We sell stock-checking equipment to supermarket and DIY chains, and they keep asking for a robot that drives the aisles by itself and photographs the shelves, so staff stop walking round with scanners. I want our own shelf-scanning robot in the catalogue: 300 a year, at most €9,000 each to build, and no more than €80,000 for tools in total. Bays are up to 2.2 m tall and we need every price label. The camera head has to rise 500 mm from its parked height in 20 seconds or less. Parked, the robot must pass a 2 m back-room doorway.

It works among shoppers, indoors on shop floors. Keep the base within 650 mm both ways, let it turn round inside a 700 mm circle, and keep it under 80 kg for delivery. It should drive at about 1 m/s, take 1:12 ramps and get over 13 mm door sills, as the access rules allow those. It must stop before it touches anyone, and if a hand gets under the head as it comes down, the hand may feel no more than 150 N. Staff need a big stop button, and a way to push a stopped robot aside that customers can't use.

Run it on 24 V, 150 W on average, 8 hours on a charge. It has to use the dock we already make: two spring contacts centred 86 mm apart and 52 mm above the floor, 29.2 V and 20 A, with an infrared beacon between them. A technician must be able to change the battery in the shop with the mast standing. How you build it and who makes the parts is up to you.

# The design

## What the aisle and the doorway ask

The robot is tall and narrow, so weight belongs low. I plan for 70 kg, or 687 N. On a 1:12 ramp that is 57 N downhill. Accelerating at 0.5 m/s² adds 35 N and rolling about 14 N, so the tyres must push with 106 N. The worst wheel load is half the robot on one tyre, about 350 N.

Parked height must stay under 2 m, yet labels go up to 2.2 m. The cameras are therefore spread over a fixed lower part and a rising head.

## Layout choices

| Question | Chosen | Alternative | Why it loses |
|---|---|---|---|
| Driven wheels | Two in the middle, four casters | Two near the rear, casters in front | With the axle 150 mm behind the middle, the front sweeps 282 + 150 = 432 mm, an 864 mm circle; the limit is 700 |
| Wheel mounting | Sprung swing arms | Bolted to the chassis | With the front casters on a 13 mm sill, the driven wheels would hang 7 mm in the air |
| Lift | Screw whose nut only pushes up | Nut bolted to the head | The drive could press down with its rated 400 N; the limit is 150 |
| Lift | Screw | Belt hoist | It needs a brake to hold the head |
| Large covers | Thermoformed | Injection moulded | 16 covers share €80,000, or at most €5,000 a tool; that suits forming tools, not injection tools half a metre long |

The base is 564 mm across and long. Its slightly squared plan turns in a circle of about 590 mm.

## Keeping the driven wheels on the floor

Each wheel sits on a 16 mm aluminium arm that pivots 78 mm ahead of the axle. The wheel can drop 11.8 mm and rise 78 × sin 10.5° − 25 × (1 − cos 10.5°) = 13.8 mm, and rubber stops end both ways. With 9.5° of upward swing it would rise only 12.5 mm, and bear on its stop on a 13 mm sill.

The spring is 3 mm wire, 30 mm outside, and stands 30 mm compressed. At about 2 N/mm it gives 60 N. It acts 134 mm from the pivot and the wheel 78 mm, so the tyre gets 60 × 134 / 78 ≈ 103 N. The drive unit's own weight brings this to about 148 N. A stiffer spring would take load off the casters, which keep the robot upright.

The tyre's middle plane runs through the outer of two 6004 bearings. The bearings carry the wheel load, and the gearbox shaft only turns the axle.

**Torque.** The need is 106 N × 0.09 m / 2 = 4.8 N m a wheel. A 0.48 N m motor on a 25:1 gearbox gives 12 N m before losses. I rate the wheel at 5 N m and take 12 as its peak; the gearbox is rated 25 N m. At 105 rpm the 180 mm tyre runs 0.99 m/s.

**Brakes.** Two 0.2 N m brakes on the motors hold 2 × 0.2 × 25 / 0.09 = 111 N at the tyres, against 57 N on the ramp. An emergency stop also closes them at speed. With the head up, that pull could tip the robot if its centre of gravity stood above about 45 × 1.5 / 111 = 0.61 m. This height must be worked out before release; if it is greater, the motors must slow the robot first.

## A head that comes down by its own weight

A fixed aluminium spine carries two 15 mm rails. A moving spine runs on four carriages, 360 mm apart in height, and rests on a bronze nut. If something stops the head, the nut runs on down for up to 32 mm and leaves the head's weight, which I estimate at 110 N. A pressure pad on the collar trips at 25 N, and a sensor sees the nut leave. Either must stop the lift within those 32 mm, or the nut's pins would pull the head down.

The 0.19 N m lift motor drives a 16 × 4 screw through a 6:1 belt. At 37% screw efficiency, 1.14 N m × 2π / 0.004 m × 0.37 gives about 660 N before belt and bearing losses. I rate it at 400 N; head and friction need about 150 N. The thread's lead angle, 5.2°, is below the friction angle of about 8.5°, so the screw holds without a brake. At 30 mm/s the stroke takes 17 s.

A 45 N push at 2.1 m with the head up loads the upper carriage pair with 45 × 1,300 / 360 = 163 N. The rails are rated 11.4 kN.

## Seeing every shelf

With the head up, seven shelf cameras stand between 453 and 2,040 mm, never more than 371 mm apart. One sits in the moving spine and comes into view only when the head rises. Lamps stand beside the column cameras.

A safety scanner looks out of a slot 128 mm above the floor. From 0.99 m/s at 0.8 m/s² the robot needs 0.61 m plus reaction time, and the protective field is 1 m. A second lidar watches the rear, and drop sensors watch for stairs.

## Materials and processes at 300 a year

| Pieces | Material | Process | What it asks of the shape |
|---|---|---|---|
| Skirts, body, column, collar and cap covers | ABS, 3 mm | Thermoformed, routed | No undercuts; the column is split into halves |
| Neck collars, foot band, grilles, rear block | PETG or ABS | Filament printed | A flat face to build on |
| Base plate, deck, caster plates | Aluminium 6061, 6 and 8 mm | Laser-cut, tapped | Flat; joined by posts |
| Arms, pivot blocks, mast foot | Aluminium 6061 | Milled | Bores that must align are cut in one set-up |
| Rims, bearing carriers | Aluminium 6061 | Turned | Round, with a broached keyway in the rim |
| Axles, pivot pins | Steel C45 | Turned | Steps and grooves |
| Spines | Aluminium 6063 | Extruded, then milled | Screw ports in the corners |
| Cover, spine and stop brackets, battery tray | Steel S235 | Laser-cut, bent | Constant thickness |
| Camera trays and stands | Aluminium 5052, 2 mm | Laser-cut, bent | Flanges for stiffness |

The base, deck and caster plates hold about 3.2 litres of metal. In steel of the same thickness they would weigh some 16 kg more and take the robot past 80 kg.

Motors, gearboxes, brakes, rails, screw, casters, battery, computer, drives, safety controller and sensors are bought.

## Leads to a moving head

The fixed spine is the duct for leads from collar and neck. A data trunk and a 24 V supply go up it, through an energy chain into the moving spine, and end at a hub in the cap. Wheel-motor leads have a loop between deck and arm. No cable crosses a joint that turns endlessly.

The dock contacts are solid brass bars on phenolic laminate, which keeps its strength if a poor contact runs hot.

## Building it and getting back in

1. Posts, sensors and drive units go onto the base plate, then the caster plates.
2. Mast, lift motor and belt are built onto the deck, which is lowered onto posts and springs.
3. Electronics, neck, lower column and collar follow.
4. The head is built on the bench and lowered onto the moving spine.
5. The lower shelf-side cover, battery, skirts and shells go on last.

The battery slides out backward once rear shell, rear skirt and one stop are off.

## Check against the brief

The changes called for below aren't in the model that follows yet; it can't be released before they are.

| Target | Verdict |
|---|---|
| Base within 650 mm; 700 mm turning circle | Met: 564 mm; about 590 mm. Once the base has grown, 640 and 670 mm |
| 2 m doorway | Met: 1,682 mm parked |
| Under 80 kg | To be tested: about 70 kg estimated; the larger base and battery, the rear scanner and the ballast must share the 10 kg left |
| Head rises 500 mm within 20 s | Met: 500 mm in 17 s |
| Labels on 2.2 m bays | To be tested with the chosen lenses |
| At most 150 N under the head | To be tested: about 110 N estimated |
| About 1 m/s | Met: 0.99 m/s |
| 1:12 ramp | Torque met, though 4.8 N m while speeding up is close to the rated 5; grip to be tested, as 106 N on 296 N of tyre load needs a friction of 0.36. With ballast to 80 kg these become 5.5 N m, above the rating but only while speeding up, and 0.41 |
| 13 mm sill | Height met: the wheels can rise 13.8 mm before their rubber stops bear. Grip from a standstill is to be tested: the access rules allow only 6.4 mm of that height upright and want the rest sloped 1:2, so with ballast to 80 kg the front casters need about 0.67 × 245 = 164 N, a friction of 164 / 296 = 0.55, and the driven tyres need 0.61 to climb it themselves. On a slipperier floor, or at a square edge with its 1.16 × 245 = 284 N, it takes a run-up |
| Stops before touching | To be tested, above all down a 1:12 ramp: 0.8 m/s² takes 56 + 57 − 14 = 99 N there, and braking lifts 99 × 65 / 78 = 82 N off the tyres, so they need a friction of 99 / 214 = 0.46, or 0.56 with ballast to 80 kg. If the floor gives less, the robot must go down ramps more slowly and brake more gently |
| Stop button; pushing a stopped robot | Met: the stop button has a 40 mm head, 725 mm up at the rear; a key switch opens the brakes while it is held, once the stop button has been twisted out |
| 24 V, 150 W, 8 hours | Missed: 25.6 V × 50 Ah = 1,280 Wh, but the computer shuts down at 10% charge, leaving 7.7 hours; 8 hours needs an average of 144 W. The battery must hold at least 150 × 8 / 0.9 / 25.6 = 52.1 Ah, plus what it loses with age, which costs weight, and room beside or above it, as the new rear scanner needs the depth behind. Nor is the 150 W average shown: with everything on, the electronics alone take 6.4 A × 25.6 V = 164 W. Lamps and computer must rest for part of the shift or draw less, and the average must be worked out before the battery is chosen |
| Our dock | Positions met: 86 mm centres, 52 mm high. The charge path is laid out for 29.2 V and 20 A, with a 25 A fuse and 4 mm² leads, and an infrared sensor for the beacon sits midway between the bars. To be tested: the bars lie about 13 mm behind the skirt's face, so the dock's springs must reach in. When the skirt grows, the bars must move forward with it |
| Battery change with the mast standing | The way out is free, once the new rear scanner is off too; to be tested: the plug at the battery's front is reached from the side, through a 45 mm gap between computer and electronics tray |
| €9,000 each, €80,000 tools | Not costed; formed covers, laser-cut plates and printed small parts serve it. Quotes are needed for the parts, the 16 forming tools and the spines' two extrusion dies |

Weak spots, of which I accept only the last:

- A steady push of about 45 N at 1.5 m against blocked casters may tip the robot with its head up. That is an estimate to be tested, and the price of a narrow base. Among shoppers that won't do: the base must grow to 640 mm (a circle of 590 × 640 / 564 = 670 mm), with casters further out, ballast low down, within 80 kg, and feet at the skirt's edge, just above sill height, that catch the robot as it tips. With the casters' load up from 391 to 489 N and their distance from the axle from 153 to 191 mm, it starts to tip at about 45 × 489 / 391 × 191 / 153 = 70 N; whether the feet then hold it against a leaning shopper has to be tested.
- There is no bumper, so stopping relies on the scanners. At the rear that is a plain lidar; a safety-rated scanner must replace it, which costs money. At 90 mm, like the front one, it is too tall for the 64 mm under the rear caster plate, so it must stand on that plate, in the depth that the larger base gives behind the battery.
- The column's shelf cameras are screwed on from behind their trays. Changing one means taking its tray out, and for the lower pair that means taking the column down.

design.py (build123d, millimetres) builds the pieces and their assembly, and ends with product, the parts list, where each made piece names the folder of its shop programs. Its other words: bodies: what moves as one, the first standing still; joins: how the copies of a body hold; joints: a tree, each at 0 in the pose drawn; stops: copies that meet at the end of a range; couples: gears, screws, belts and cables; rolls: how it runs on the floor; springs: their two ends; cables: drawn only; order: each copy with the way it comes from, and how far; show: about six seconds of the product at work; along: threaded on before the wire is fixed; yearly: how many are made in a year; spec: the ratings, loads, sizes and flows of such a product; drives: what moves each axis; tools: tool points with their payload; unit: two parts of one bought reducer or screw. Part 1 of 5:

FILE: design.py
"""Retail shelf-scanning robot: a sprung differential base, and a camera mast whose head lifts 500 mm.

The front is -Y, the robot's left is +X, and the shelf cameras look toward -X.
"""
import math
from bisect import bisect
from functools import cache

from build123d import *


# ---------------------------------------------------------------- sizes: the skin
WALL = 3  # thermoformed ABS
SEAM = 1
BOND = 0.15  # glue line
# Rows of the lofted hulls: height, half width, front, rear, fullness (2 is an ellipse)
SKIRT = [(15, 250, -250, 250, 2.3), (30, 262, -262, 262, 2.3), (50, 274, -274, 274, 2.3), (75, 281, -281, 281, 2.3),
         (100, 282, -282, 282, 2.3), (150, 280, -280, 280, 2.3), (275, 280, -280, 280, 2.3)]
BODY = [(200, 276, -276, 276, 2.3), (255, 276, -276, 276, 2.3), (305, 270, -272, 270, 2.3), (360, 256, -266, 252, 2.3),
        (440, 227, -257, 214, 2.25), (520, 191, -249, 167, 2.2), (600, 156, -242, 123, 2.1), (680, 128, -236, 91, 2.03),
        (760, 117, -234, 78, 2), (860, 117, -234, 78, 2)]
SKIRT_FOOT, SKIRT_TOP, SKIRT_BROW = 30, 218, 252
BROW_X = (118, 208)  # the brow falls to the skirt's top between these
SHADOW_GAP = 2
BODY_FOOT, BODY_TOP = SKIRT_TOP + SHADOW_GAP, 806
FRONT_SEAM_Y, REAR_SEAM_Y = -161, 45
PANEL_TOP = 500
PANEL_SIDE = [(143, PANEL_TOP), (208, 360), (237, 205)]  # an arc, as x and z
LIDAR_SLOT, LIDAR_SLOT_Z = (310, 36), 128
SURROUND_Y, SURROUND_R, SURROUND_Z, SURROUND_FLARE = -273, 435, (106, 150), (50, 30)  # sunk round that slot: its floor, an arc in plan; its sill and brow
CONTACT_SLOT, CONTACT_SLOT_X, CONTACT_Z, DOCK_PORT = (78, 16), 53, 52, 14
INLET_SLOT, INLET_Z = (250, 10), 275
SCOOP_AT, SCOOP_TURN = (69, -214, 453), 18  # middle of the left scoop's back wall
# Direction, distance and flare of each wall of the left and of the right scoop; the right one opens far down, toward the floor
SCOOP_SIDES = {1: [(180, 50, 40), (270, 17, 31), (90, 17, 18), (25, 47, 33)], -1: [(180, 50, 32), (270, 38, 61), (90, 17, 18), (18, 48, 45)]}
SCOOP_WINDOW = (84, 20)
GRILLE_X, GRILLE_PITCH, GRILLE_COUNT, GRILLE_SLOT = 20, 11.5, 13, 5
GRILLE_Z = (396, 360, 350, 328)  # ends of the upper and of the lower slots
SIDE_GRILLE_Y, SIDE_GRILLE_Z, SIDE_GRILLE_H, SIDE_GRILLE_W = -82, 283, 40, (110, 84)
SHELL_SCREW_Y, SHELL_SCREW_Z = (-86, 182), 240
VENT, VENT_ZS = (200, 6), range(335, 420, 14)  # in the rear shell
MAST_Y = -78
COLUMN = (116, 155)  # half axes
NECK = (119, 158)
POCKET_Y = -110
POCKET_FRAME = (702, BODY_TOP + 12, 41, 62, 22)  # bottom, top, their half widths, corner radius
POCKET_RECESS = (714, 814, 31, 43, 18)
POCKET_FLAP = (723, 810, 28, 39, 15)
POCKET_DEPTH, FLAP_SCREW_Z = 9, 735
PLATE = 6
NECK_PLATE_Z, LIGHT_H = 843, 15
LIGHT_Z = NECK_PLATE_Z + PLATE
RING_PLATE_Z = LIGHT_Z + LIGHT_H
BAND_Z, BAND_H, BAND_SEAT = RING_PLATE_Z + PLATE, 39, 24
LOWER_Z, COLLAR_Z, UPPER_Z, CAP_Z = BAND_Z + BAND_SEAT, 1209, 1295, 1584
# Rows of the dishes, about the mast's axis: height, half width, front, rear
RIM, FLAT = (155, -184, 220), (122, -161, 181)
BOWL = [(61, *RIM), (22, 153, -182, 218), (0, *FLAT)]
COLLAR_LID = [(0, *RIM), (5, 154.7, -183.7, 219.7), (14, 137, -172, 199)]
SAFETY_PAD_T, PAD_LEAD = 8, (74, 30)  # the pad carries the lid's slope on up to the upper column
CAP_LID = [(0, *RIM), (11, 154, -183, 219), (27, 141, -170, 206), (36, 115, -144, 180)]
LID_RISE = BOWL[0][0] + SEAM
FRONT_WINDOW_X, FRONT_WINDOW = -37, (34, 92)
BEZEL, BEZEL_MOUTH, BEZEL_THROAT, BEZEL_DEPTH = (104, 52), (94, 46), (78, 14), 11  # the sloping frame behind that window
PATCH_Y, PATCH_Z, PATCH_HOLES, PATCH_PITCH = -61, 42, (10, 5), 6  # the collar's perforations
CAP_PORT_Y, CAP_PORT, CAP_FRONT_PORT = -66, (30, 13), (48, 11)
SHELF_LIDAR_Y, SHELF_LIDAR_SLOT, SHELF_LIDAR_SLOT_Z = 34, (50, 12), 32  # upright
REAR_LIDAR_SLOT, REAR_LIDAR_SLOT_Z = (240, 18), 63
LENS_HOLE, LAMP_SLOT, PANE, PANE_WALL = 38, (16, 216), (140, 236), 1.5  # on the shelf side
RING_LIGHT_HOLE, DOOR_GAP, DOOR_SCREW_ZS, DOOR_LIP = 70, 0.5, (925, 1184), 8  # on the shelf side
DOOR_Z = BAND_Z + BAND_H + DOOR_GAP  # the lower right cover stands clear of the band, and comes off sideways
LIGHT_W, LED_STRIP, CARRIER_WALL, CARRIER_LEDGE = 7, (8, 1.8), 1.8, 2  # behind the light ring's face
FLAP_KEY, FLAP_SEAT_X, FLAP_BOSS_X = (40, 30, 782), 111, 100  # the service opening that the flap plugs: width, height, middle
BAND_LUG, WIPER_T, HOOK_SLIDE, POST_FLOOR, SHELL_WASHER = 9, 3, 4, 7, (16, 6.2, 1.5)
STOP_Z, RESET_Z, RELEASE_Z, BUTTON_X, REAR_SCREW_Z = 725, 768, 685, 13, 794  # at the back of the neck
STOP_PANEL_Y, STOP_FOOT, STOP_BRACKET_SCREW = 144, 42, (12, -22)

# ---------------------------------------------------------------- sizes: the chassis
THICK_PLATE, SHEET, ANGLE_T = 8, 2, 3
BASE_Z, BASE_HALF = SKIRT_FOOT, 255
BASE_TOP = BASE_Z + PLATE
# The casters stand as far out as the skirt lets them swivel; the front pair, which trails inward and takes the braking, stands closer together and further ahead
CASTER_AT, CASTER_H, CASTER_D, CASTER_TRAIL, CASTER_HOLES = [(100, -177), (133, 159)], 100, 75, 24, (51.5, 61.5)
CASTER_SHEET = 2.5
CASTER_TOP = CASTER_H + THICK_PLATE
CASTER_PLATE_HALF, CASTER_PLATE_Y = 268, 102
DECK_Z, DECK_HALF = 200, 269
DECK_TOP = DECK_Z + THICK_PLATE
POST_D, POST_THREAD = 20, 18
LOWER_POSTS, UPPER_POSTS = [(205, -116), (205, 116), (22, -200), (52, 220)], [(178, -140), (178, 114)]
TRAY_SCREWS, LIDAR_HOOD_SCREW = [(60, 170), (60, 115)], (60, -170)
DECK_CABLE_HOLE, DECK_CABLE_HOLES = 36, [(88, 30), (135, -148)]
SKIRT_BRACKET_YS, PANEL_BRACKET_Y = {"front": (-262, -175), "side": (-135, 15), "rear": (75, 218)}, -205
BRACKET_W, BRACKET_LEGS, BRACKET_HOLES = 24, (38, 42), (18, 30)
LIDAR_Y, LIDAR_SIZE, LIDAR_BODY, LIDAR_HOLES, HOOD_LUG, LIDAR_HOOD_H = -222, (80, 90), 52, 56, 5, 43  # it hangs head down under the deck
REAR_LIDAR_Y, REAR_LIDAR, REAR_LIDAR_HOLES = 216, (77, 39), 50
CONTACT_Y, CONTACT_X, CONTACT, CONTACT_SCREWS, CONTACT_THREAD = -248, 43, (50, 16, 12), 38, 7.5  # the contacts' backs lie at this y
CONTACT_BLOCK, CONTACT_NOTCH, BLOCK_SCREW_X, DOCK_SENSOR_D = (136, 14, 29), (26, 20), 12, 6
LUG, LUG_BARREL, LUG_X, THERMISTOR_X = (8.5, 1.7, 20), (4.8, 3.1, 7), 5, -7  # ring terminal for 4 mm2 and M5: palm's width, thickness, length; barrel's outside, bore, length
REAR_DROP_SENSOR, IMU_Y, DROP_EYE = (76, 226), -58, 10
# The front drop sensors look out of the lidar's slot, and meet the floor 490 ahead of the casters and 50 outside the tyres
DROP_BRACKET, DROP_TOE_OUT, DROP_DIP, DROP_UP = (98, -165), 22, 16, 40
BATTERY, BATTERY_Y, BATTERY_PLUG, PAD, PAD_T = (260, 150, 194), 145, (80, 150), (256, 88), 3
BATTERY_Z, VOLTS = CASTER_TOP + SHEET + PAD_T, 25.6
BATTERY_STOP, BATTERY_STOP_SCREW = (80, 42, 40), (25, 32)  # a driver passes behind the battery's handle
HOOD_Y, HOOD_W, HOOD_HALF, HOOD_FOOT, HOOD_SCREW = 135, 90, 139, 22, (152, 33)
CABLE_SHELF, CONTACTOR_ZS = (250, 26), (240, 286)
SADDLE, SADDLE_WALL = (18, 14), 1.5  # the opening of a cable saddle
CUSHION, CUSHION_GAP = (220, 88, 7), 5  # foam, squeezed by 29%
HOOD_TOP = BATTERY_Z + BATTERY[2] + CUSHION_GAP + SHEET
POWER_BOARD, POWER_BOARD_X, BOARD_T, STANDOFF_H = (140, 84), 58, 1.6, 8
POWER_BOARD_HOLES = [(x, y) for x in (-65, 0, 65) for y in (-37, 37)]
BOARD_PLUGS = {"battery": (50, -33), "charge": (59, 22), "wheel drive": (-50, -31), "lift drive": (-60, 3), "first contactor": (6, -22), "second contactor": (-18, -22),
               "computer": (51, 35), "switch": (39.5, 35), "signals": (26, 35), "lamps": (10.5, 35), "ring lights": (-10.5, 35), "ring": (-21.5, 35), "fans": (-31, 35),
               "safety": (-45.75, 35), "brakes": (-58, 24), "release": (-32, 8), "power button": (24, 5), "stop contact": (14, -1), "head": (-2, 19)}
PLUG, NETWORK_PLUG, LAMP_PLUG, BOARD_PLUG_H = (8, 7, 8), (14, 12, 8), (6.5, 100), 18  # the larger socket takes an RJ45 plug
# Bought boxes: length, width, height, plugs in a row, rows, the plugs' pitch; each has an ear with one screw at both ends of its length
BOXES = {"Wheel drive": (84, 72, 28, 8, 1, 10), "Network switch": (84, 70, 44, 5, 2, 16), "Lift drive": (52, 70, 22, 5, 1, 10), "Safety controller": (62, 90, 25, 6, 3, 10),
         "Head hub": (92, 48, 22, 6, 2, 15), "Radio": (56, 34, 12, 1, 1, 10), "Inertial unit": (30, 26, 12, 1, 1, 10), "Drop sensor": (18, 16, 14, 1, 1, 10),
         "Contactor": (44, 40, 52, 2, 1, 24)}
BOX_THREAD = {name: 4 if size[1] > 60 else 3 for name, size in BOXES.items()}
EAR, EAR_T = 6, 3  # from a box's end to its screw; the ear's thickness
WHEEL_DRIVE_X, SWITCH_AT, LIFT_DRIVE_Z, SAFETY_Z = -74, (-193, 34), 400, 500
COMPUTER, COMPUTER_AT, COMPUTER_HOLES, DAMPER_H = (110, 130, 62), (170, -20), (90, 146), 15

# ---------------------------------------------------------------- sizes: a drive unit, from the robot's middle outward
WHEEL_D, TYRE_W, TRACK = 180, 40, 440
AXLE_Z = WHEEL_D / 2
GEAR_RATIO, FLANGE, FLANGE_PCD, PILOT_D = 25, 62, 70, 50  # the 60 mm class of servo flange
ARM_X, ARM_T = 166, 16
GEARBOX_L, MOTOR_L, BRAKE_L, ENCODER_L = 55, 68, 25, 12
MOTOR_FLANGE_T, MOTOR_SHAFT_L = 7, 18
GEARBOX_X = ARM_X - GEARBOX_L
MOTOR_X = GEARBOX_X - MOTOR_L
BRAKE_X = MOTOR_X - BRAKE_L
BRAKE_PCD, ENCODER_HOLES = 40, 26
CARRIER_X, CARRIER_FLANGE, CARRIER_D, CARRIER_PILOT = ARM_X + ARM_T, (82, 8), 54, 6
WHEEL_BEARING, SPACER_L = (20, 42, 12), 8  # 6004: bore, outside, width
BEARING_XS = (194, 214)
CARRIER_SEAT = BEARING_XS[1] + WHEEL_BEARING[2] - CARRIER_X
CLIP_GROOVE = (44.5, 1.85)  # DIN 472, 42 mm
AXLE_X, SOCKET_D, GEAR_SHAFT_D, SOCKET_DEPTH, SOCKET_KEY = 170, 26, 14, 22, (5, 21)
WEB_X, HUB_END, RIM_D, RIM_BORE, RIM_BOSS = 234, 252, 150, 138, 44
RIM_X, END_WASHER = (TRACK - TYRE_W) / 2, (30, 8.4, 3)
AXLE_L, SHOULDER = HUB_END - 0.5 - AXLE_X, BEARING_XS[0] - AXLE_X
WHEEL_KEY, WHEEL_KEY_X, KEYWAY_DEPTH, HUB_KEYWAY = (6, 14), 242, 3.5, 12.8  # DIN 6885
PIVOT_Y, PIVOT_Z, TAIL_Y = -78, 65, 56  # a low pivot: braking takes less load off the wheel
PIVOT_DROP = AXLE_Z - PIVOT_Z
SWING = (-8.5, 10.5)  # 11.8 mm down and 13.8 up at the wheel; a 13 mm sill asks 13 up, and under the casters 7.5 down, the foot of a 1:12 ramp 6.5
DROOP, BUMP = (math.radians(abs(angle)) for angle in SWING)
ARM_HALF, ARM_EYE, TAIL_TOP, TAIL_END = 33, 15, -6, 72
PIVOT_BLOCK, PIVOT_SCREW, PIVOT_DOWEL, PIVOT_THREAD, PIN_D, BUSH_D = (40, 32, 44), (12, -7), (12, 8), 13, 16, 18
PIVOT_X = ARM_X - 1 - PIVOT_BLOCK[0] / 2
PIVOT_DOWEL_DEPTH = 10.6
PIN_L, PIN_GROOVE = 62, (15.2, 1.1)  # DIN 471, 16 mm
PIN_GROOVE_Z = ARM_T + PIVOT_BLOCK[0] + 2.1  # from under the head
# With the drive unit's own weight each tyre bears 148 N, and still 100 N at 7.5 mm down; more would unload the casters
SPRING_X, SPRING_D, SPRING_WIRE, SPRING_COILS, SPRING_FREE = ARM_X + ARM_T / 2, 30, 3, 20, 138
SEAT_D, SEAT_T, SPIGOT_D, SEAT_H, SEAT_FLOOR = 32, 4, 23, 14, 6
GUIDE_L, GUIDE_TIP = 44, 10  # at the bump stop the spring passes the guide's tip 5 off its axis, and has 7 of room
SPRING_Z = AXLE_Z + TAIL_TOP + SEAT_T
SPRING_L = DECK_Z - SEAT_T - SPRING_Z
BUFFER_D, ARM_BUFFER_H, BUMP_POST, BUMP_POST_L = 20, 10, (170, -10), 47
BUMP_Z = DECK_Z - BUMP_POST_L - ARM_BUFFER_H

# ---------------------------------------------------------------- sizes: the mast, about its own axis
STROKE = 500
FOOT_X, FOOT_HALF, FOOT_T, FOOT_BOLT = (-50, 110), 78, 24, (70, 69)
FOOT_MIDDLE, FOOT_COUNTERBORE = sum(FOOT_X) / 2, (11, 7)
DOWELS, DOWEL_L, DOWEL_SLOT_DEPTH = [(FOOT_MIDDLE, side * FOOT_BOLT[1]) for side in (-1, 1)], 16, 9.6
FOOT_TOP, FOOT_THREADS = DECK_TOP + FOOT_T, [("Retainer screw", 4, 10), ("Lift buffer", 6, 14)]
SCREW_X, SCREW_D, LEAD, SCREW_L = -11, 16, 4, 570
LIFT_BEARING, RETAINER, RETAINER_T = (12, 32, 10), (58, 26, 46), 3  # 7201; outside, bore, screw circle
NUT_D, NUT_FLANGE, NUT_PCD = 28, (48, 10), 38
NUT_PIN, NUT_SENSOR = (6, 40), (5, 0.5, 26)  # ISO 7379 shoulder; the sensor's thread, pitch and length
LIFT_OFF = NUT_PIN[1] - THICK_PLATE  # the head only rests on the nut, and can leave it by so much
BELT_PITCH, BELT_TEETH, BELT_W, BELT_Z, PULLEY_TEETH = 3, 130, 9, 192, (16, 96)
BELT_SPAN, BELT_LAND, PULLEY_FACE, SET_SCREW_DROP = 103.9, 0.38, 10.3, 9.85  # from the belt's data sheet
PULLEY_BORES, PULLEY_HUBS = (10, 5), (24, 12)  # on the screw, on the motor
BELT_GUARD_H, BELT_GUARD_ROOM, BELT_GUARD_GAP = 29, 8, 4
BELT_GUARD_SCREWS = [(-42, -42), (-42, 42), (125, 0)]  # along and across the belt, from the lead screw
LIFT_MOTOR, LIFT_MOTOR_HOLES, LIFT_PILOT = (42, 78), 31, 22  # NEMA 17 face
MOTOR_PLATE_L, MOTOR_PLATE_SCREW, BELT_SLACK, BELT_TAKE_UP = 84, 30, 4, 2
LIFT_MOTOR_SCREWS = [(x * LIFT_MOTOR_HOLES / 2, y * LIFT_MOTOR_HOLES / 2) for x in (-1, 1) for y in (-1, 1)]
FIXED_X, FIXED_HALF, FIXED_WALL, RAIL_PAD = (50, 97), 55, 4, (26, 9)
RAIL_X, RAIL_SEAT_W, FACING_STOCK = 52, 17, 0.5  # each rail lies in a milled seat, against its inner shoulder
MOVING_X, MOVING_HALF, MOVING_WALL, MOVING_BACK = (-46, 24), 60, 3, 5
PORT_INSET, PORT_THREAD = 5.5, 22
LIFT_BUFFER_H, LIFT_BUFFER_Y = 20, 46
NUT_PLATE_Z = FOOT_TOP + LIFT_BUFFER_H
MOVING_Z = NUT_PLATE_Z + THICK_PLATE
COLLAR_PLATE_Z, TOP_PLATE_Z, FLOOR_Z = COLLAR_Z + WALL, CAP_Z + WALL, UPPER_Z + 5
FIXED_L, MOVING_L = COLLAR_PLATE_Z - FOOT_TOP, TOP_PLATE_Z - MOVING_Z
RAIL_Y, RAIL_Z, RAIL_L, RAIL_PITCH, RAIL_H, CARRIAGE_HOLES, CARRIAGE_ZS = 32, 732, 940, 60, 28, 26, (300, 660)
RAIL_W, RAIL_SINK = 15, 5.3
RAIL_HOLE_ZS = [RAIL_Z + (k - 7.5) * RAIL_PITCH for k in range(16)]
SPINE_MIDDLE, SPINE_BRACKET, SPINE_BRACKET_HOLES = sum(FIXED_X) / 2, (28, 30, 30), (13, 21, 19)
TOP_STOP_Z = MOVING_Z + STROKE + LIFT_BUFFER_H
LIMIT_ZS, LIMIT_XS, LIMIT_T = (NUT_PLATE_Z + 4, NUT_PLATE_Z + 4 + STROKE), (65, 77), 8
TRUNK_HOLE, TRUNK_ZS, TRUNK_ENTRY_Z = 18, (300, 712), 560
BUTTON_LEADS_Z, SPINE_OUTLETS = 790, [(-20, 325), (20, 325), (0, 580)]  # the fixed spine is the duct for the leads from collar and neck
CHAIN, CHAIN_UP, CHAIN_END_ZS, CHAIN_HOLES, LOOP_Z = 14, 21, (670, 520), 24, 358  # the energy chain: links, their middle off the moving spine, fixed and moving end
BODY_CAMERA_ZS, SPINE_CAMERA_Z = (SCOOP_AT[2], 650), 1020
LOWER_WINDOW_Z, UPPER_WINDOW_Z, CAMERA_PITCH = 1057, 1447, 185
CAMERA_HOLES, SPINE_WINDOW, SPINE_WINDOW_RISE = 45, (84, 86), 20  # with the head up and the pane unscrewed, a finger reaches the camera's socket
PANE_T, PANE_COUNTERBORE, WINDOW_RIB, WINDOW_SCREW = 4, (6.5, 1.8), (6, 8), (35, 33)
WINDOW_SINK = PANE_T + 0.2  # the pane lies on two ribs inside the spine, just under the face that passes the wiper
RING_LIGHT, RING_LIGHT_SPACER, RING_LIGHT_SCREWS = (66, 34, 12), 25, [(16, 23), (-16, -23)]
TRAY_SLOT, COVER_POST_L = (30, 10), 52.9
TRAY_X, TRAY_HALF, BRIM_HALF, TAB_W, TAB_L, TAB_SCREW = (-58, -90), 35, 65, 48, 30, (18, 9)
BODY_TRAY_X, TRAY_END = -88, 18
LAMP_Y, LAMP_BOARD, LAMP_HOLES = 52, (24, 230), 216
STAND, STAND_CAMERA, STAND_FAN, FAN_HOLES, STAND_SCREW, LOW_STAND_X = (100, 292), SCOOP_AT[2] - DECK_TOP, 152, 71.5, (30, 17), -160
COLUMN_STAND = (-25, -112, -20)  # x, y, turn
DEPTH_CAMERA, SHELF_CAMERA, CAP_CAMERA, ULTRASOUND, FAN = (90, 25, 25), (56, 36, 22), (56, 16, 20), (58, 30, 20), (80, 80, 25)
GUARD_T, GUARD_RINGS = 1, range(14, 39, 8)
SPEAKER_SPACER = 5  # keeps the speaker's magnet out of the way of the nut plate's front ear
STACK_SCREW, COLLAR_LUG = (89, 72), (33, 134)
NECK_POST, NECK_POST_D, NECK_POST_L, NECK_POST_THREAD, NECK_BLOCK = (68, 105), 12, 45, 13, (22, 16)
RIB_H, RIB_W, RIB_SCREW = 15, 7, (66, 111)
CABLE_HOLES, CAMERA_CABLE_HOLE = [(-68, y) for y in (-58, 58)], (-70, 52)
LID_POST, CAP_POST, CAP_HOOK, LID_POST_D = (22, 116), (22, 163), (54, -34), 16
SHELF_LIDAR_X, SHELF_LIDAR_UP, SHELF_LIDAR_PLANE, SHELF_LIDAR_HOLES, SHELF_LIDAR_BASE = -120, 28, 27, [(15, -15), (15, 15)], 8
LIDAR_BRACKET_X, LIDAR_BRACKET_SCREW = -100, (9, 15)
HUB_AT, RADIO_AT = (64, 42), (0, 100)
ULTRASOUND_INSET, CAP_CAMERA_INSET, CAP_CAMERA_UP, SENSOR_SCREW = 28, 58, 36, (12, 15)


# ---------------------------------------------------------------- shapes that many pieces share
UP, DOWN, LEFT, RIGHT, FRONT, REAR = (0, 0, 1), (0, 0, -1), (1, 0, 0), (-1, 0, 0), (0, -1, 0), (0, 1, 0)
FROM_BELOW = (Align.CENTER, Align.CENTER, Align.MIN)
FAR = 400
CLEAR = {3: 3.4, 4: 4.5, 5: 5.5, 6: 6.6, 8: 9}  # ISO 273 clearance holes
CLINCH_HOLE = {4: 5.4, 6: 8.75}
PILOT = {2.9: 2.3, 4.2: 3.4}  # for tapping screws
PITCH = {3: 0.5, 4: 0.7, 5: 0.8, 6: 1, 8: 1.25}
SUNK_HEAD = 2.24  # ISO 10642, in diameters


def both(*points):
    """Each point on the left and on the right."""
    return [(side * p[0], *p[1:]) for p in points for side in (1, -1)]


def fourfold(*points):
    """Each point left and right, front and rear."""
    return both(*[(x, side * y) for x, y in points for side in (-1, 1)])


def circle(d, count, start=0):
    return [(d / 2 * math.cos(a), d / 2 * math.sin(a)) for a in (math.radians(start + 360 * k / count) for k in range(count))]


def spots(places):
    return [(p.position.X, p.position.Y) for p in places]


def mast_spots(places):
    return [(x, y - MAST_Y) for x, y in spots(places)]


def holes(d, points):
    """Holes in the open sketch. Tapped ones have their thread's size."""
    with Locations(*points):
        Circle(d / 2, mode=Mode.SUBTRACT)


def countersink(d, points):
    with Locations(*points):
        CounterSinkHole(CLEAR[d] / 2, SUNK_HEAD * d / 2, counter_sink_angle=90)


def blind_thread(d, depth):
    """A tapped hole at the open places, drilled three pitches deeper."""
    from_above = (Align.CENTER, Align.CENTER, Align.MAX)
    Cylinder(d / 2, depth, align=from_above, mode=Mode.SUBTRACT)
    Cylinder((d - PITCH[d]) / 2, depth + 3 * PITCH[d], align=from_above, mode=Mode.SUBTRACT)


def hull_row(rows, z, inset=0):
    """Half width, front, rear and fullness at height z, on smooth curves through the rows; inset is square to the skin."""
    k = min(max(bisect([r[0] for r in rows], z) - 1, 0), len(rows) - 2)
    h = rows[k + 1][0] - rows[k][0]
    t, out = (z - rows[k][0]) / h, []
    for c, inward in ((1, -1), (2, 1), (3, -1), (4, 0)):
        rates = [(b[c] - a[c]) / (b[0] - a[0]) for a, b in zip(rows, rows[1:])]
        rates = [rates[0], *rates, rates[-1]]
        p, q = (2 * a * b / (a + b) if a * b > 0 else 0 for a, b in zip(rates[k:k + 2], rates[k + 1:k + 3]))
        rise = rates[k + 1]
        size = rows[k][c] + h * t * (p + t * (3 * rise - 2 * p - q) + t * t * (p + q - 2 * rise))
        slope = p + 2 * t * (3 * rise - 2 * p - q) + 3 * t * t * (p + q - 2 * rise)
        out.append(size + inward * inset * math.hypot(1, slope))
    return out


def contour(half, front, rear, n, z=0, count=40):
    """A full oval at height z."""
    points = []
    for k in range(count):
        s, c = math.sin(2 * math.pi * k / count), math.cos(2 * math.pi * k / count)
        r = (abs(s) ** n + abs(c) ** n) ** (-1 / n)
        points.append(Vector(-half * r * s, (front + rear) / 2 + (rear - front) / 2 * r * c, z))
    return Face(Wire([Edge.make_spline(points, periodic=True, parameters=list(range(count + 1)))]))


@cache
def hull(name, inset=0):
    """The skirt or the body as one solid, or the room inside it."""
    rows, steps = {"skirt": (SKIRT, 20), "body": (BODY, 30)}[name]
    heights = [rows[0][0] + (rows[-1][0] - rows[0][0]) * k / steps for k in range(steps + 1)]
    return Solid.make_loft([contour(*hull_row(rows, z, inset), z).outer_wire() for z in heights])


def room(x=(-FAR, FAR), y=(-FAR, FAR), z=(-FAR, 5 * FAR)):
    return Solid.make_box(x[1] - x[0], y[1] - y[0], z[1] - z[0], Plane((x[0], y[0], z[0])))


@cache
def skin(name, outer, inner, x=(-FAR, FAR), y=(-FAR, FAR), z=(-FAR, 5 * FAR)):
    """The layer of a hull between two insets, within a box."""
    return (hull(name, outer) & room(x, y, z)) - hull(name, inner)


def on_oval(half, front, rear, n, y, z, side=1):
    """The place on an oval at y, on its left (1) or right (-1); the place's own y points inward."""
    middle, reach = (front + rear) / 2, (rear - front) / 2
    along = abs(y - middle) / reach
    across = (1 - along ** n) ** (1 / n)
    normal = (side * across ** (n - 1) / half, math.copysign(along ** (n - 1), y - middle) / reach)
    return Location((side * across * half, y, z), math.degrees(math.atan2(normal[0], -normal[1])))


def dish(rows, inset=0):
    """A bowl or lid as one solid through its rows, the rim first, with round knees; or the room inside it."""
    way = math.copysign(1, rows[-1][0] - rows[0][0])
    leans = [math.atan2(a[1] - b[1], abs(b[0] - a[0])) for a, b in zip(rows, rows[1:])] + [math.pi / 2]
    past = 15 * bool(inset)
    moves = [(inset / math.cos(leans[0]) - past * math.tan(leans[0]), past)]
    moves += [(inset * math.cos((a + b) / 2) / math.cos((b - a) / 2), inset * math.sin((a + b) / 2) / math.cos((b - a) / 2)) for a, b in zip(leans, leans[1:])]
    with BuildPart() as solid:
        for (z, half, front, rear), (inward, back) in zip(rows, moves):
            with BuildSketch(Plane.XY.offset(z - way * back)):
                with Locations((0, (front + rear) / 2)):
                    Ellipse(half - inward, (rear - front) / 2 - inward)
        loft(ruled=True)
        rings = sorted((e for e in solid.edges() if e.is_closed), key=lambda e: way * e.center().Z)
        fillet(rings[1:], (14 if len(rows) > 3 else 6) - inset)
    return solid.part


def trapezoid(bottom, top, half_bottom, half_top, radius, top_radius=5, grow=0):
    with BuildSketch(mode=Mode.PRIVATE) as shape:
        Polygon((-half_bottom, bottom), (half_bottom, bottom), (half_top, top), (-half_top, top), align=None)
        fillet(shape.vertices().group_by(Axis.Y)[0], radius)
        fillet(shape.vertices().group_by(Axis.Y)[-1], top_radius)
        if grow:
            offset(amount=grow)
    return shape.sketch


# ---------------------------------------------------------------- skirts and body shells, built in the robot's frame
def brow_outline(rise=0):
    """What lies over the front skirt's top edge, seen from the front."""
    with BuildSketch(mode=Mode.PRIVATE) as shape:
        line = [(BROW_X[0], SKIRT_BROW + rise), (BROW_X[1], SKIRT_TOP + rise), (FAR, SKIRT_TOP + rise), (FAR, 2 * FAR)]
        Polygon(*line, *[(-x, z) for x, z in reversed(line)], align=None)
        fillet([v for v in shape.vertices() if abs(v.X) < FAR], 120)
    return shape.sketch


def panel_outline(grow=0):
    with BuildSketch(mode=Mode.PRIVATE) as shape:
        with BuildLine():
            for side in (-1, 1):
                ThreePointArc(*[(side * x, z) for x, z in PANEL_SIDE])
            for x, z in PANEL_SIDE[::2]:
                Line((-x, z), (x, z))
        make_face()
        fillet(shape.vertices().group_by(Axis.Y)[-1], 55)
        if grow:
            offset(amount=grow)
    return shape.sketch


def lidar_surround(grow):
    """What is sunk into the skirt round the lidar's slot; it runs out toward both ends."""
    reach, axis = 30, Axis((0, SURROUND_Y + SURROUND_R, 0), UP)
    (low, high), (sill, brow) = SURROUND_Z, (reach * math.tan(math.radians(flare)) for flare in SURROUND_FLARE)
    with BuildPart(mode=Mode.PRIVATE) as hollow:
        with BuildSketch(Plane.YZ) as section:
            Polygon((SURROUND_Y, low), (SURROUND_Y, high), (SURROUND_Y - reach, high + brow), (SURROUND_Y - reach, low - sill), align=None)
            fillet(section.vertices().group_by(Axis.X)[-1], 4)
            if grow:
                offset(amount=grow)
        revolve(axis=axis)
    return hollow.part.rotate(axis, 180)


@cache
def skirt_form(inset):
    """The front of the skirt with the lidar's surround sunk in, or the room behind it."""
    with BuildPart(mode=Mode.PRIVATE) as form:
        add(hull("skirt", inset) & room(y=(-FAR, -120 + inset)))
        add(lidar_surround(inset), mode=Mode.SUBTRACT)
        lip = max(form.faces(), key=lambda face: len(face.inner_wires())).inner_wires()[0]
        fillet(lip.edges(), 6 - inset)
    return form.part


def front_skirt_cuts():
    with BuildSketch(mode=Mode.PRIVATE) as cuts:
        with Locations((0, LIDAR_SLOT_Z)):
            RectangleRounded(*LIDAR_SLOT, 12)
        with Locations(*both((CONTACT_SLOT_X, CONTACT_Z))):
            RectangleRounded(*CONTACT_SLOT, 6)
        with Locations((0, CONTACT_Z)):
            Circle(DOCK_PORT / 2)
    return cuts.sketch


def make_front_skirt():
    with BuildPart() as skirt:
        add(skirt_form(0) & room(y=(-FAR, FRONT_SEAM_Y - SEAM), z=(SKIRT_FOOT, SKIRT_BROW + 5)))
        add(skirt_form(WALL), mode=Mode.SUBTRACT)
        with BuildSketch(Plane.XZ):
            add(brow_outline())
            add(front_skirt_cuts())
        extrude(amount=FAR, mode=Mode.SUBTRACT)
    return skirt.part


def make_left_skirt():
    with BuildPart() as skirt:
        add(skin("skirt", 0, WALL, x=(0, FAR), y=(FRONT_SEAM_Y + SEAM, REAR_SEAM_Y - SEAM / 2), z=(SKIRT_FOOT, SKIRT_TOP)))
    return skirt.part


def make_right_skirt():
    return mirror(make_left_skirt(), Plane.YZ)


def rear_skirt_cuts():
    return Pos(0, REAR_LIDAR_SLOT_Z) * RectangleRounded(*REAR_LIDAR_SLOT, 6, mode=Mode.PRIVATE)


def make_rear_skirt():
    with BuildPart() as skirt:
        add(skin("skirt", 0, WALL, y=(REAR_SEAM_Y + SEAM / 2, FAR), z=(SKIRT_FOOT, SKIRT_TOP)))
        with BuildSketch(Plane.XZ):
            add(rear_skirt_cuts())
        extrude(amount=-FAR, mode=Mode.SUBTRACT)
    return skirt.part


def scoop_place(side):
    """The middle of a scoop's back wall; its own -y looks out."""
    return Location((side * SCOOP_AT[0], *SCOOP_AT[1:]), side * SCOOP_TURN)


def scoop(side, grow):
    """The funnel of the left (1) or right (-1) camera scoop."""
    depth = 70
    with BuildPart(mode=Mode.PRIVATE) as funnel:
        add(room((-FAR, FAR), (-depth, grow), (-FAR, FAR)))
        for turn, distance, flare in SCOOP_SIDES[side]:
            out = Vector(side * math.cos(math.radians(turn)), 0, math.sin(math.radians(turn)))
            normal = out * math.cos(math.radians(flare)) + Vector(REAR) * math.sin(math.radians(flare))
            split(bisect_by=Plane(out * distance + normal * grow, z_dir=normal), keep=Keep.BOTTOM)
        fillet([e for e in funnel.edges() if e.center().Y > 1 - depth], 4 + grow)
    return scoop_place(side) * funnel.part


@cache
def panel_form(inset):
    """The front of the body with both scoops sunk in, or the room behind it."""
    with BuildPart(mode=Mode.PRIVATE) as form:
        add(hull("body", inset) & room(y=(-FAR, -120 + inset), z=(BODY_FOOT - 12 - inset, PANEL_TOP + 12 + inset)))
        add([scoop(side, inset) for side in SCOOP_SIDES], mode=Mode.SUBTRACT)
        lips = [wire.edges() for wire in form.faces().sort_by(SortBy.AREA)[-3:].sort_by(Axis.Y)[0].inner_wires()]
        fillet(lips[0] + lips[1], 4.5 - inset)
    return form.part


def grille_slots():
    """Both ends of each slot of the front grille: two rows that meet in a chevron."""
    slots = []
    for k in range(GRILLE_COUNT):
        x, lean = GRILLE_X + k * GRILLE_PITCH, 4 + 0.9 * k
        slots.append(((x, GRILLE_Z[0]), (x + lean, GRILLE_Z[1])))
        if k > 1:
            slots.append(((x + lean, GRILLE_Z[2]), (x - 2, GRILLE_Z[3])))
    return slots


def panel_cuts():
    with BuildSketch(mode=Mode.PRIVATE) as cuts:
        for a, b in grille_slots():
            SlotCenterPoint(((a[0] + b[0]) / 2, (a[1] + b[1]) / 2), a, GRILLE_SLOT)
        with Locations((0, INLET_Z)):
            SlotOverall(*INLET_SLOT)
        with Locations(*[(side * SCOOP_AT[0], SCOOP_AT[2]) for side in (-1, 1)]):
            RectangleRounded(*SCOOP_WINDOW, 5)
    return cuts.sketch


def make_front_panel():
    with BuildPart() as panel:
        add(panel_form(0))
        with BuildSketch(Plane.XZ):
            add(panel_outline())
            add(brow_outline(SHADOW_GAP), mode=Mode.INTERSECT)
        extrude(amount=FAR, mode=Mode.INTERSECT)
        add(panel_form(WALL), mode=Mode.SUBTRACT)
        with BuildSketch(Plane.XZ):
            add(panel_cuts())
        extrude(amount=FAR, mode=Mode.SUBTRACT)
    return panel.part


def side_grille_outline(grow=0):
    return Pos(SIDE_GRILLE_Y, SIDE_GRILLE_Z) * trapezoid(-SIDE_GRILLE_H / 2, SIDE_GRILLE_H / 2, SIDE_GRILLE_W[0] / 2, SIDE_GRILLE_W[1] / 2, 6, 6, grow)


def side_shell_cuts(cameras):
    """Seen from the side, as y and z."""
    with BuildSketch(mode=Mode.PRIVATE) as cuts:
        add(Pos(POCKET_Y, 0) * trapezoid(*POCKET_FRAME, grow=0.7))
        add(side_grille_outline())
        if cameras:
            with Locations(*[(MAST_Y, z) for z in BODY_CAMERA_ZS]):
                Circle(RING_LIGHT_HOLE / 2)
    return cuts.sketch


def shell_screw_place(y, side=1):
    """Where a shell's screw bears; its own z points out."""
    return on_oval(*hull_row(BODY, SHELL_SCREW_Z), y, SHELL_SCREW_Z, side) * Rot(90, 0, 0)


def side_shell(cameras):
    with BuildPart() as shell:
        add(skin("body", 0, WALL, x=(SEAM / 4, FAR), y=(-FAR, REAR_SEAM_Y - SEAM / 2), z=(BODY_FOOT, BODY_TOP)))
        with BuildSketch(Plane.XZ.offset(100)):
            add(panel_outline(SEAM))
        extrude(amount=FAR, mode=Mode.SUBTRACT)
        with BuildSketch(Plane.YZ):
            add(side_shell_cuts(cameras))
        extrude(amount=FAR, mode=Mode.SUBTRACT)
        with Locations(shell_screw_place(SHELL_SCREW_Y[0])):
            Cylinder(3.5, 12, mode=Mode.SUBTRACT)
    return shell.part


def make_left_shell():
    return side_shell(cameras=False)


def make_right_shell():
    return mirror(side_shell(cameras=True), Plane.YZ)


def rear_shell_cuts():
    with BuildSketch(mode=Mode.PRIVATE) as cuts:
        with Locations(*[(0, z) for z in VENT_ZS]):
            SlotOverall(*VENT)
        with Locations((0, STOP_Z)):
            Circle(23)
        with Locations((0, RESET_Z)):
            SlotCenterToCenter(2 * BUTTON_X, 24)
        with Locations((0, RELEASE_Z)):
            Circle(13)
    return cuts.sketch


def make_rear_shell():
    with BuildPart() as shell:
        add(skin("body", 0, WALL, y=(REAR_SEAM_Y + SEAM / 2, FAR), z=(BODY_FOOT, BODY_TOP)))
        with BuildSketch(Plane.XZ):
            add(rear_shell_cuts())
        extrude(amount=-FAR, mode=Mode.SUBTRACT)
        with Locations(rear_screw_place(), *[shell_screw_place(SHELL_SCREW_Y[1], side) for side in (-1, 1)]):
            Cylinder(3.5, 12, mode=Mode.SUBTRACT)
    return shell.part


# ---------------------------------------------------------------- small covers
def make_inlet_baffle():
    """Stands behind the front panel's long slot, and lets the air pass upward."""
    length, height = INLET_SLOT
    with BuildPart() as baffle:
        add(skin("body", WALL + BOND, 9, x=(-length / 2 - 14, length / 2 + 14), y=(-FAR, 0), z=(INLET_Z - height, INLET_Z + height)))
        add(room((-length / 2, length / 2), (-FAR, 0), (INLET_Z - height / 2 - 2, 2 * FAR)) - hull("body", 7), mode=Mode.SUBTRACT)
    return baffle.part


def make_left_grille():
    span = dict(x=(0, FAR), y=(SIDE_GRILLE_Y - 62, SIDE_GRILLE_Y + 62), z=(SIDE_GRILLE_Z - 26, SIDE_GRILLE_Z + 26))
    with BuildPart() as grille:
        add(skin("body", 0.5, WALL + 1, **span))
        with BuildSketch(Plane.YZ):
            add(side_grille_outline(-0.5))
        extrude(amount=FAR, mode=Mode.INTERSECT)
        add(skin("body", WALL + BOND, WALL + 2.2, **span))
        with BuildSketch(Plane.YZ):
            with Locations((SIDE_GRILLE_Y, SIDE_GRILLE_Z)):
                with GridLocations(4.8, 1, 21, 1):
                    Rectangle(2.2, SIDE_GRILLE_H)
            add(side_grille_outline(-3), mode=Mode.INTERSECT)
        extrude(amount=FAR, mode=Mode.SUBTRACT)
        split(bisect_by=Plane.YZ.offset(grille.part.bounding_box().min.X + 1))  # no knife edge
    return grille.part


def make_right_grille():
    return mirror(make_left_grille(), Plane.YZ)


def neck_core(inset):
    """The room inside the neck, in the robot's frame."""
    with BuildPart(mode=Mode.PRIVATE) as core:
        with BuildSketch(Plane((0, MAST_Y, POCKET_FRAME[0] - 10))):
            Ellipse(NECK[0] - inset, NECK[1] - inset)
        extrude(amount=200)
    return core.part


def lengthwise(part):
    """A long printed piece, built along x as it lies on the printer's bed."""
    with BuildPart() as laid:
        add(part, rotation=(0, 0, 90))
    return laid.part


def make_left_neck_collar():
    """Half of the band under the light ring, with the pocket's frame hanging from it."""
    span = dict(x=(SEAM / 4, FAR), z=(POCKET_FRAME[0] - 5, NECK_PLATE_Z))
    with BuildPart() as collar:
        add(hull("body", -2) & room(**span))
        with BuildSketch(Plane.YZ):
            with Locations((POCKET_Y, 0)):
                add(trapezoid(*POCKET_FRAME))
            with Locations((0, BODY_TOP + SEAM)):
                Rectangle(2 * FAR, 100, align=(Align.CENTER, Align.MIN))
        extrude(amount=FAR, mode=Mode.INTERSECT)
        with BuildPart(mode=Mode.SUBTRACT):  # hollow, but for the pocket's back, a boss and two lugs
            add(neck_core(4))
            with BuildSketch(Plane.YZ):
                with Locations((POCKET_Y, 0)):
                    add(trapezoid(*POCKET_RECESS, grow=4))
            add(extrude(amount=FAR, mode=Mode.PRIVATE) - neck_core(POCKET_DEPTH + 3), mode=Mode.SUBTRACT)
            with Locations(*[(COLLAR_LUG[0], MAST_Y + side * (COLLAR_LUG[1] + 6), NECK_PLATE_Z) for side in (-1, 1)]):
                Box(13, 25, 32, mode=Mode.SUBTRACT)
            with Locations(Plane.YZ.offset(FLAP_BOSS_X) * Pos(POCKET_Y, FLAP_SCREW_Z)):
                Cylinder(4, 20, align=FROM_BELOW, mode=Mode.SUBTRACT)
        with BuildPart(mode=Mode.SUBTRACT):  # the pocket
            with BuildSketch(Plane.YZ):
                with Locations((POCKET_Y, 0)):
                    add(trapezoid(*POCKET_RECESS))
            extrude(amount=FAR)
            add(neck_core(POCKET_DEPTH), mode=Mode.SUBTRACT)
        with BuildSketch(Plane.YZ):
            with Locations((POCKET_Y, FLAP_KEY[2])):
                RectangleRounded(FLAP_KEY[0] + 0.6, FLAP_KEY[1] + 0.6, 4.3)
            with Locations((POCKET_Y, FLAP_SCREW_Z)):
                Circle(PILOT[2.9] / 2)
        extrude(amount=FAR, mode=Mode.SUBTRACT)
        with Locations(*[(COLLAR_LUG[0], MAST_Y + side * COLLAR_LUG[1], NECK_PLATE_Z) for side in (-1, 1)]):
            Hole(PILOT[4.2] / 2, 13)
    return lengthwise(collar.part)


def make_right_neck_collar():
    return mirror(make_left_neck_collar(), Plane.XZ)


def make_left_pocket_flap():
    with BuildPart() as flap:
        with BuildSketch(Plane.YZ):
            with Locations((POCKET_Y, 0)):
                add(trapezoid(*POCKET_FLAP))
        extrude(amount=FAR)
        add(neck_core(2.5), mode=Mode.INTERSECT)
        with BuildPart(mode=Mode.SUBTRACT):
            add(neck_core(POCKET_DEPTH - 0.05))
            with BuildSketch(Plane.YZ):
                with Locations((POCKET_Y, FLAP_KEY[2])):
                    RectangleRounded(*FLAP_KEY[:2], 4)
            add(extrude(amount=FAR, mode=Mode.PRIVATE) - neck_core(POCKET_DEPTH + 2.5), mode=Mode.SUBTRACT)
        with Locations(Plane.YZ.offset(FLAP_SEAT_X) * Pos(POCKET_Y, FLAP_SCREW_Z)):
            Cylinder(3.5, 10, align=FROM_BELOW, mode=Mode.SUBTRACT)
            Cylinder(1.7, 20, mode=Mode.SUBTRACT)
        split(bisect_by=Plane.YZ.offset(flap.part.bounding_box().min.X + 1))  # no knife edge
    return flap.part


def make_right_pocket_flap():
    return mirror(make_left_pocket_flap(), Plane.YZ)


def make_neck_block():  # bonded inside a side shell, its fork slides onto a post's screw or a peg
    x, y = NECK_POST
    with BuildPart() as block:
        with BuildSketch():
            with Locations((-x, -y)):
                Ellipse(NECK[0] - 2 - WALL - BOND, NECK[1] - 2 - WALL - BOND)
            with Locations((-10, 0)):
                Rectangle(FAR, NECK_BLOCK[0], align=(Align.MIN, Align.CENTER), mode=Mode.INTERSECT)
                SlotCenterToCenter(20, CLEAR[6], mode=Mode.SUBTRACT)
            chamfer(vertices().group_by(Axis.X)[0], 1.5)
            fillet(vertices().sort_by(Axis.X)[-1], 2)
        extrude(amount=NECK_BLOCK[1] / 2, both=True)
    return block.part


def rear_screw_place():
    return aim((0, hull_row(BODY, REAR_SCREW_Z)[2], REAR_SCREW_Z), REAR)


def make_rear_block():  # bonded inside the rear shell, it lies on the stop bracket
    with BuildPart() as block:
        add(neck_core(2 + WALL + BOND))
        add(room((-16, 16), (MAST_Y + STOP_PANEL_Y, FAR), (REAR_SCREW_Z - 10, REAR_SCREW_Z + 10)), mode=Mode.INTERSECT)
        with Locations(rear_screw_place()):
            Cylinder(3.5, 40, mode=Mode.SUBTRACT)
    return block.part


def make_lidar_hood():
    """A black funnel behind the skirt's slot."""
    reach, height = LIDAR_SLOT[0] / 2 + 5, LIDAR_HOOD_H
    back = [(reach, -FAR), (reach, -232), (46, LIDAR_Y + 46)]
    with BuildPart() as hood:
        with BuildSketch() as plan:
            Polygon(*back, *[(-x, y) for x, y in reversed(back)], align=None)
        extrude(amount=height)
        with BuildSketch():
            add(plan.sketch)
            offset(amount=-2, kind=Kind.INTERSECTION)
        extrude(amount=height - 2, mode=Mode.SUBTRACT)
        with BuildSketch():
            with Locations((0, SURROUND_Y + SURROUND_R)):
                Circle(SURROUND_R - WALL - 1.5)
        extrude(amount=height, mode=Mode.INTERSECT)
        with Locations(*both((LIDAR_HOOD_SCREW[0], LIDAR_HOOD_SCREW[1] - 3))):  # lugs
            Box(14, 21, HOOD_LUG, align=FROM_BELOW)
        with Locations(*both(LIDAR_HOOD_SCREW)):
            Cylinder(CLEAR[4] / 2, 12, mode=Mode.SUBTRACT)
        with BuildSketch(Plane.XY.offset(height)):  # the lidar hangs through the roof
            with Locations((0, LIDAR_Y)):
                RectangleRounded(LIDAR_SIZE[0] + 3, LIDAR_SIZE[0] + 3, 11.5)
        extrude(amount=-2, mode=Mode.SUBTRACT)
        with Locations(*[Pos(0, 0, -CASTER_TOP) * sensor for sensor in FRONT_DROP_SENSORS]):  # their beams pass the back wall
            Cylinder(DROP_EYE / 2 + 2, 120, mode=Mode.SUBTRACT)
    return hood.part


# ---------------------------------------------------------------- column, collar and cap, built about the mast's axis
def column_oval(inset):
    return Ellipse(COLUMN[0] - inset, COLUMN[1] - inset, mode=Mode.PRIVATE)


def column_cuts(window_z):
    """Seen from the shelf: two lens holes between two lamp slots."""
    with BuildSketch(mode=Mode.PRIVATE) as cuts:
        with Locations((0, window_z)):
            with GridLocations(1, CAMERA_PITCH, 1, 2):
                Circle(LENS_HOLE / 2)
            with GridLocations(2 * LAMP_Y, 1, 2, 1):
                SlotOverall(LAMP_SLOT[1], LAMP_SLOT[0], rotation=90)
    return cuts.sketch


def front_window():
    return Pos(FRONT_WINDOW_X, BAND_Z + STAND_CAMERA - DOOR_Z) * RectangleRounded(*FRONT_WINDOW, 6, mode=Mode.PRIVATE)


def column_cover(length, side, window_z=None):
    # Half a column: a closed sleeve can't leave its forming tool, so the halves meet in a fine seam at front and rear
    with BuildPart() as cover:
        with BuildSketch():
            add(column_oval(0))
            add(column_oval(WALL), mode=Mode.SUBTRACT)
        extrude(amount=length)
        split(bisect_by=Plane.YZ.offset(side * SEAM / 4), keep=Keep.TOP if side > 0 else Keep.BOTTOM)
        if window_z:
            with BuildSketch(Plane.YZ):
                add(column_cuts(window_z))
            extrude(amount=-FAR, mode=Mode.SUBTRACT)
    return cover.part


def make_lower_left_cover():
    return column_cover(COLLAR_Z - LOWER_Z, 1)


def door_screw_places():
    return [aim((-COLUMN[0], 0, z - DOOR_Z), RIGHT) for z in DOOR_SCREW_ZS]


def make_lower_right_cover():
    """Two screws on the shelf side free it, and with it the way to cameras, lamps and window."""
    with BuildPart() as cover:
        add(column_cover(COLLAR_Z - DOOR_GAP - DOOR_Z, -1, LOWER_WINDOW_Z - DOOR_Z))
        with Locations(*door_screw_places()):
            Cylinder(2.5, 12, mode=Mode.SUBTRACT)
        with BuildSketch(Plane.XZ):
            add(front_window())
        extrude(amount=FAR, mode=Mode.SUBTRACT)
    return cover.part


def make_upper_left_cover():
    return column_cover(CAP_Z - UPPER_Z, 1)


def make_upper_right_cover():
    return column_cover(CAP_Z - UPPER_Z, -1, UPPER_WINDOW_Z - UPPER_Z)


def make_column_window():  # clear, bonded behind the lens holes and lamp slots
    with BuildPart() as pane:
        with BuildSketch():
            add(column_oval(WALL + BOND))
            add(column_oval(WALL + BOND + PANE_WALL), mode=Mode.SUBTRACT)
            Rectangle(FAR, PANE[0], align=(Align.MAX, Align.CENTER), mode=Mode.INTERSECT)
        extrude(amount=PANE[1] / 2, both=True)
    return pane.part

def make_window_bezel():
    """Bonded behind the lower column's front window; its sloping walls close in on the depth camera."""
    with BuildPart(mode=Mode.PRIVATE) as core:
        with BuildSketch(Plane((0, MAST_Y, BAND_Z))):
            add(column_oval(WALL + BOND))
        extrude(amount=COLLAR_Z - BAND_Z)
    with BuildPart() as bezel:
        with BuildSketch():
            RectangleRounded(*BEZEL, 10)
            RectangleRounded(*BEZEL_THROAT, 4, mode=Mode.SUBTRACT)
        extrude(amount=BEZEL_DEPTH)
        for z, size, radius in ((1, BEZEL_THROAT, 4), (BEZEL_DEPTH, BEZEL_MOUTH, 7)):
            with BuildSketch(Plane.XY.offset(z)):
                RectangleRounded(*size, radius)
        loft(mode=Mode.SUBTRACT)
        add(PLACES["Window bezel"][0].inverse() * core.part, mode=Mode.INTERSECT)
    return bezel.part


def make_cover_rib():  # bonded inside a column cover; the lower right cover only lies against its rib
    with BuildPart() as rib:
        with BuildSketch():
            add(column_oval(WALL + BOND))
            add(column_oval(WALL + RIB_W), mode=Mode.SUBTRACT)
            with Locations(*fourfold(RIB_SCREW)):
                Circle(7.5)
            fillet([v for v in vertices() if 20 < abs(v.X) < 100], 4.5)
            holes(PILOT[4.2], fourfold(RIB_SCREW))
            with Locations((2, 0)):
                Rectangle(FAR, FAR, align=(Align.MIN, Align.CENTER), mode=Mode.INTERSECT)
        extrude(amount=RIB_H)
    return rib.part


def neck_oval(inset):
    return Ellipse(NECK[0] - inset, NECK[1] - inset, mode=Mode.PRIVATE)


def make_light_ring():
    with BuildPart() as ring:
        with BuildSketch():
            add(neck_oval(0))
            add(neck_oval(LIGHT_W), mode=Mode.SUBTRACT)
        extrude(amount=LIGHT_H)
    return ring.part


def make_ring_carrier():
    """The LED strip is stuck round this white wall and shines outward; the ledge centres the light ring."""
    face = LIGHT_W + 0.4 + LED_STRIP[1]
    with BuildPart() as carrier:
        for inset, height in ((LIGHT_W + 0.3, CARRIER_LEDGE), (face, LIGHT_H)):
            with BuildSketch():
                add(neck_oval(inset))
                add(neck_oval(face + CARRIER_WALL), mode=Mode.SUBTRACT)
            extrude(amount=height)
        with BuildSketch():
            with Locations(*fourfold(STACK_SCREW)):
                Circle(7)
            add(neck_oval(face + 0.5), mode=Mode.INTERSECT)
            holes(CLEAR[4], fourfold(STACK_SCREW))
        extrude(amount=LIGHT_H)
        with Locations((0, NECK[1] - face, LIGHT_H)):  # the lead's way in
            Box(12, 10, LIGHT_H + LED_STRIP[0], mode=Mode.SUBTRACT)
    return lengthwise(carrier.part)


def make_led_strip():  # its ends meet at the rear
    with BuildPart() as strip:
        with BuildSketch():
            add(neck_oval(LIGHT_W + 0.35))
            add(neck_oval(LIGHT_W + 0.35 + LED_STRIP[1]), mode=Mode.SUBTRACT)
            Rectangle(2, FAR, align=(Align.CENTER, Align.MIN), mode=Mode.SUBTRACT)
        extrude(amount=LED_STRIP[0] / 2, both=True)
    return strip.part


def make_foot_band():
    """The lower left cover hangs into the groove of this band; the right one lies against its lip."""
    with BuildPart() as band:
        with BuildSketch():
            Ellipse(*NECK)
        extrude(amount=BAND_H)
        chamfer(band.edges().sort_by(Axis.Z)[-1], 1.2)
        with BuildPart(mode=Mode.SUBTRACT):  # the fine line round it
            add(room(z=(BAND_H / 2, BAND_H / 2 + 1.8)))
            for rise, depth in ((0, 0.8), (1.8, -0.3)):
                with BuildSketch(Plane.XY.offset(BAND_H / 2 + rise)):
                    Ellipse(NECK[0] - depth, NECK[1] - depth)
            loft(mode=Mode.SUBTRACT)
        with BuildSketch(Plane.XY.offset(BAND_H)):  # the lip
            add(column_oval(WALL + 0.4))
            with Locations((-2, 0)):
                Rectangle(FAR, FAR, align=(Align.MAX, Align.CENTER), mode=Mode.INTERSECT)
        extrude(amount=DOOR_LIP)
        with BuildSketch():
            add(column_oval(WALL + 2.6))
        extrude(amount=BAND_H + DOOR_LIP, mode=Mode.SUBTRACT)
        for z, outer, inner in ((BAND_SEAT + 6, 1, None), (BAND_SEAT - 2, -0.4, WALL + 0.4)):  # the groove
            with BuildSketch(Plane.XY.offset(z)):
                add(column_oval(outer))
                if inner:
                    add(column_oval(inner), mode=Mode.SUBTRACT)
                with Locations((-SEAM / 2, 0)):
                    Rectangle(FAR, FAR, align=(Align.MIN, Align.CENTER), mode=Mode.INTERSECT)
            extrude(amount=BAND_H, mode=Mode.SUBTRACT)
        with BuildSketch():
            with Locations(*fourfold(STACK_SCREW)):
                Circle(8.5)
            holes(CLEAR[4], fourfold(STACK_SCREW))
        extrude(amount=BAND_LUG)
    return lengthwise(band.part)


def rim_place(y, side=1, z=0):
    """A place on the rim of the collar or cap; its own y points inward."""
    return on_oval(*RIM, 2, y, z, side)


def cap_camera_rims():
    return [Pos(0, RIM[1]), rim_place(CAP_PORT_Y, 1), rim_place(CAP_PORT_Y, -1)]


def bowl_cuts(cap):
    """What is cut through a bowl's floor, but for the cap's ports."""
    with BuildSketch(mode=Mode.PRIVATE) as cuts:
        with Locations((3.5, 0)):
            RectangleRounded(196, 138, 12)
        if cap:
            for rim, size, inset in zip(cap_camera_rims(), (CAP_FRONT_PORT, CAP_PORT, CAP_PORT), (13, 16, 16)):
                with Locations(rim * Pos(0, inset)):
                    SlotOverall(*size)
        with Locations(*fourfold(RIB_SCREW), *both(CAP_POST) * cap):
            Circle(2.5)
    return cuts.sketch


def shelf_lidar_slot():
    return Pos(SHELF_LIDAR_Y, SHELF_LIDAR_SLOT_Z) * SlotOverall(*SHELF_LIDAR_SLOT, rotation=90, mode=Mode.PRIVATE)


def bowl(cap):
    with BuildPart() as shell:
        add(dish(BOWL))
        add(dish(BOWL, WALL), mode=Mode.SUBTRACT)
        with BuildSketch(Plane.XY.offset(-1)):
            add(bowl_cuts(cap))
        extrude(amount=50, mode=Mode.SUBTRACT)
        with BuildSketch(Plane.YZ):
            add(shelf_lidar_slot())
        extrude(amount=-FAR, mode=Mode.SUBTRACT)
    return shell.part


def patch_holes():
    """The perforations in front of the two ultrasound arrays; each place's z points out."""
    grid = GridLocations(PATCH_PITCH, PATCH_PITCH, *PATCH_HOLES).local_locations
    return [rim_place(PATCH_Y, side, PATCH_Z) * Rot(90, 0, 0) * spot for side in (1, -1) for spot in grid]


def make_collar_bowl():
    with BuildPart() as shell:
        add(bowl(cap=False))
        with Locations(*patch_holes()):
            Cylinder(1.25, 24, mode=Mode.SUBTRACT)
    return shell.part


def make_cap_bowl():
    return bowl(cap=True)


def spine_outline(grow):
    return Pos(sum(MOVING_X) / 2, 0) * RectangleRounded(MOVING_X[1] - MOVING_X[0] + 2 * grow, 2 * (MOVING_HALF + grow), 2.4 + grow, mode=Mode.PRIVATE)


def collar_lid_cuts(lead=True):  # under the upper column
    with BuildSketch(mode=Mode.PRIVATE) as cuts:
        add(spine_outline(2))
        with Locations(*fourfold(LID_POST), *[PAD_LEAD] * lead):
            Circle(4.5)
    return cuts.sketch


def make_collar_lid():
    with BuildPart() as lid:
        add(dish(COLLAR_LID))
        add(dish(COLLAR_LID, WALL), mode=Mode.SUBTRACT)
        with BuildSketch():
            add(collar_lid_cuts())
        extrude(amount=50, mode=Mode.SUBTRACT)
    return lid.part


def make_safety_pad():
    """Whatever the upper column comes down on lies on this pad."""
    _, half, front, rear = COLLAR_LID[-1]
    foot = (half - 2, front + 2, rear - 2)
    with BuildPart() as pad:
        for z, (half, front, rear) in ((0, foot), (1, foot), (SAFETY_PAD_T, FLAT)):
            with BuildSketch(Plane.XY.offset(z)):
                with Locations((0, (front + rear) / 2)):
                    Ellipse(half, (rear - front) / 2)
        loft(ruled=True)
        with BuildSketch():
            add(collar_lid_cuts(lead=False))
        extrude(amount=SAFETY_PAD_T, mode=Mode.SUBTRACT)
    return pad.part


def make_cap_lid():
    with BuildPart() as lid:
        add(dish(CAP_LID))
        add(dish(CAP_LID, WALL), mode=Mode.SUBTRACT)
    return lid.part
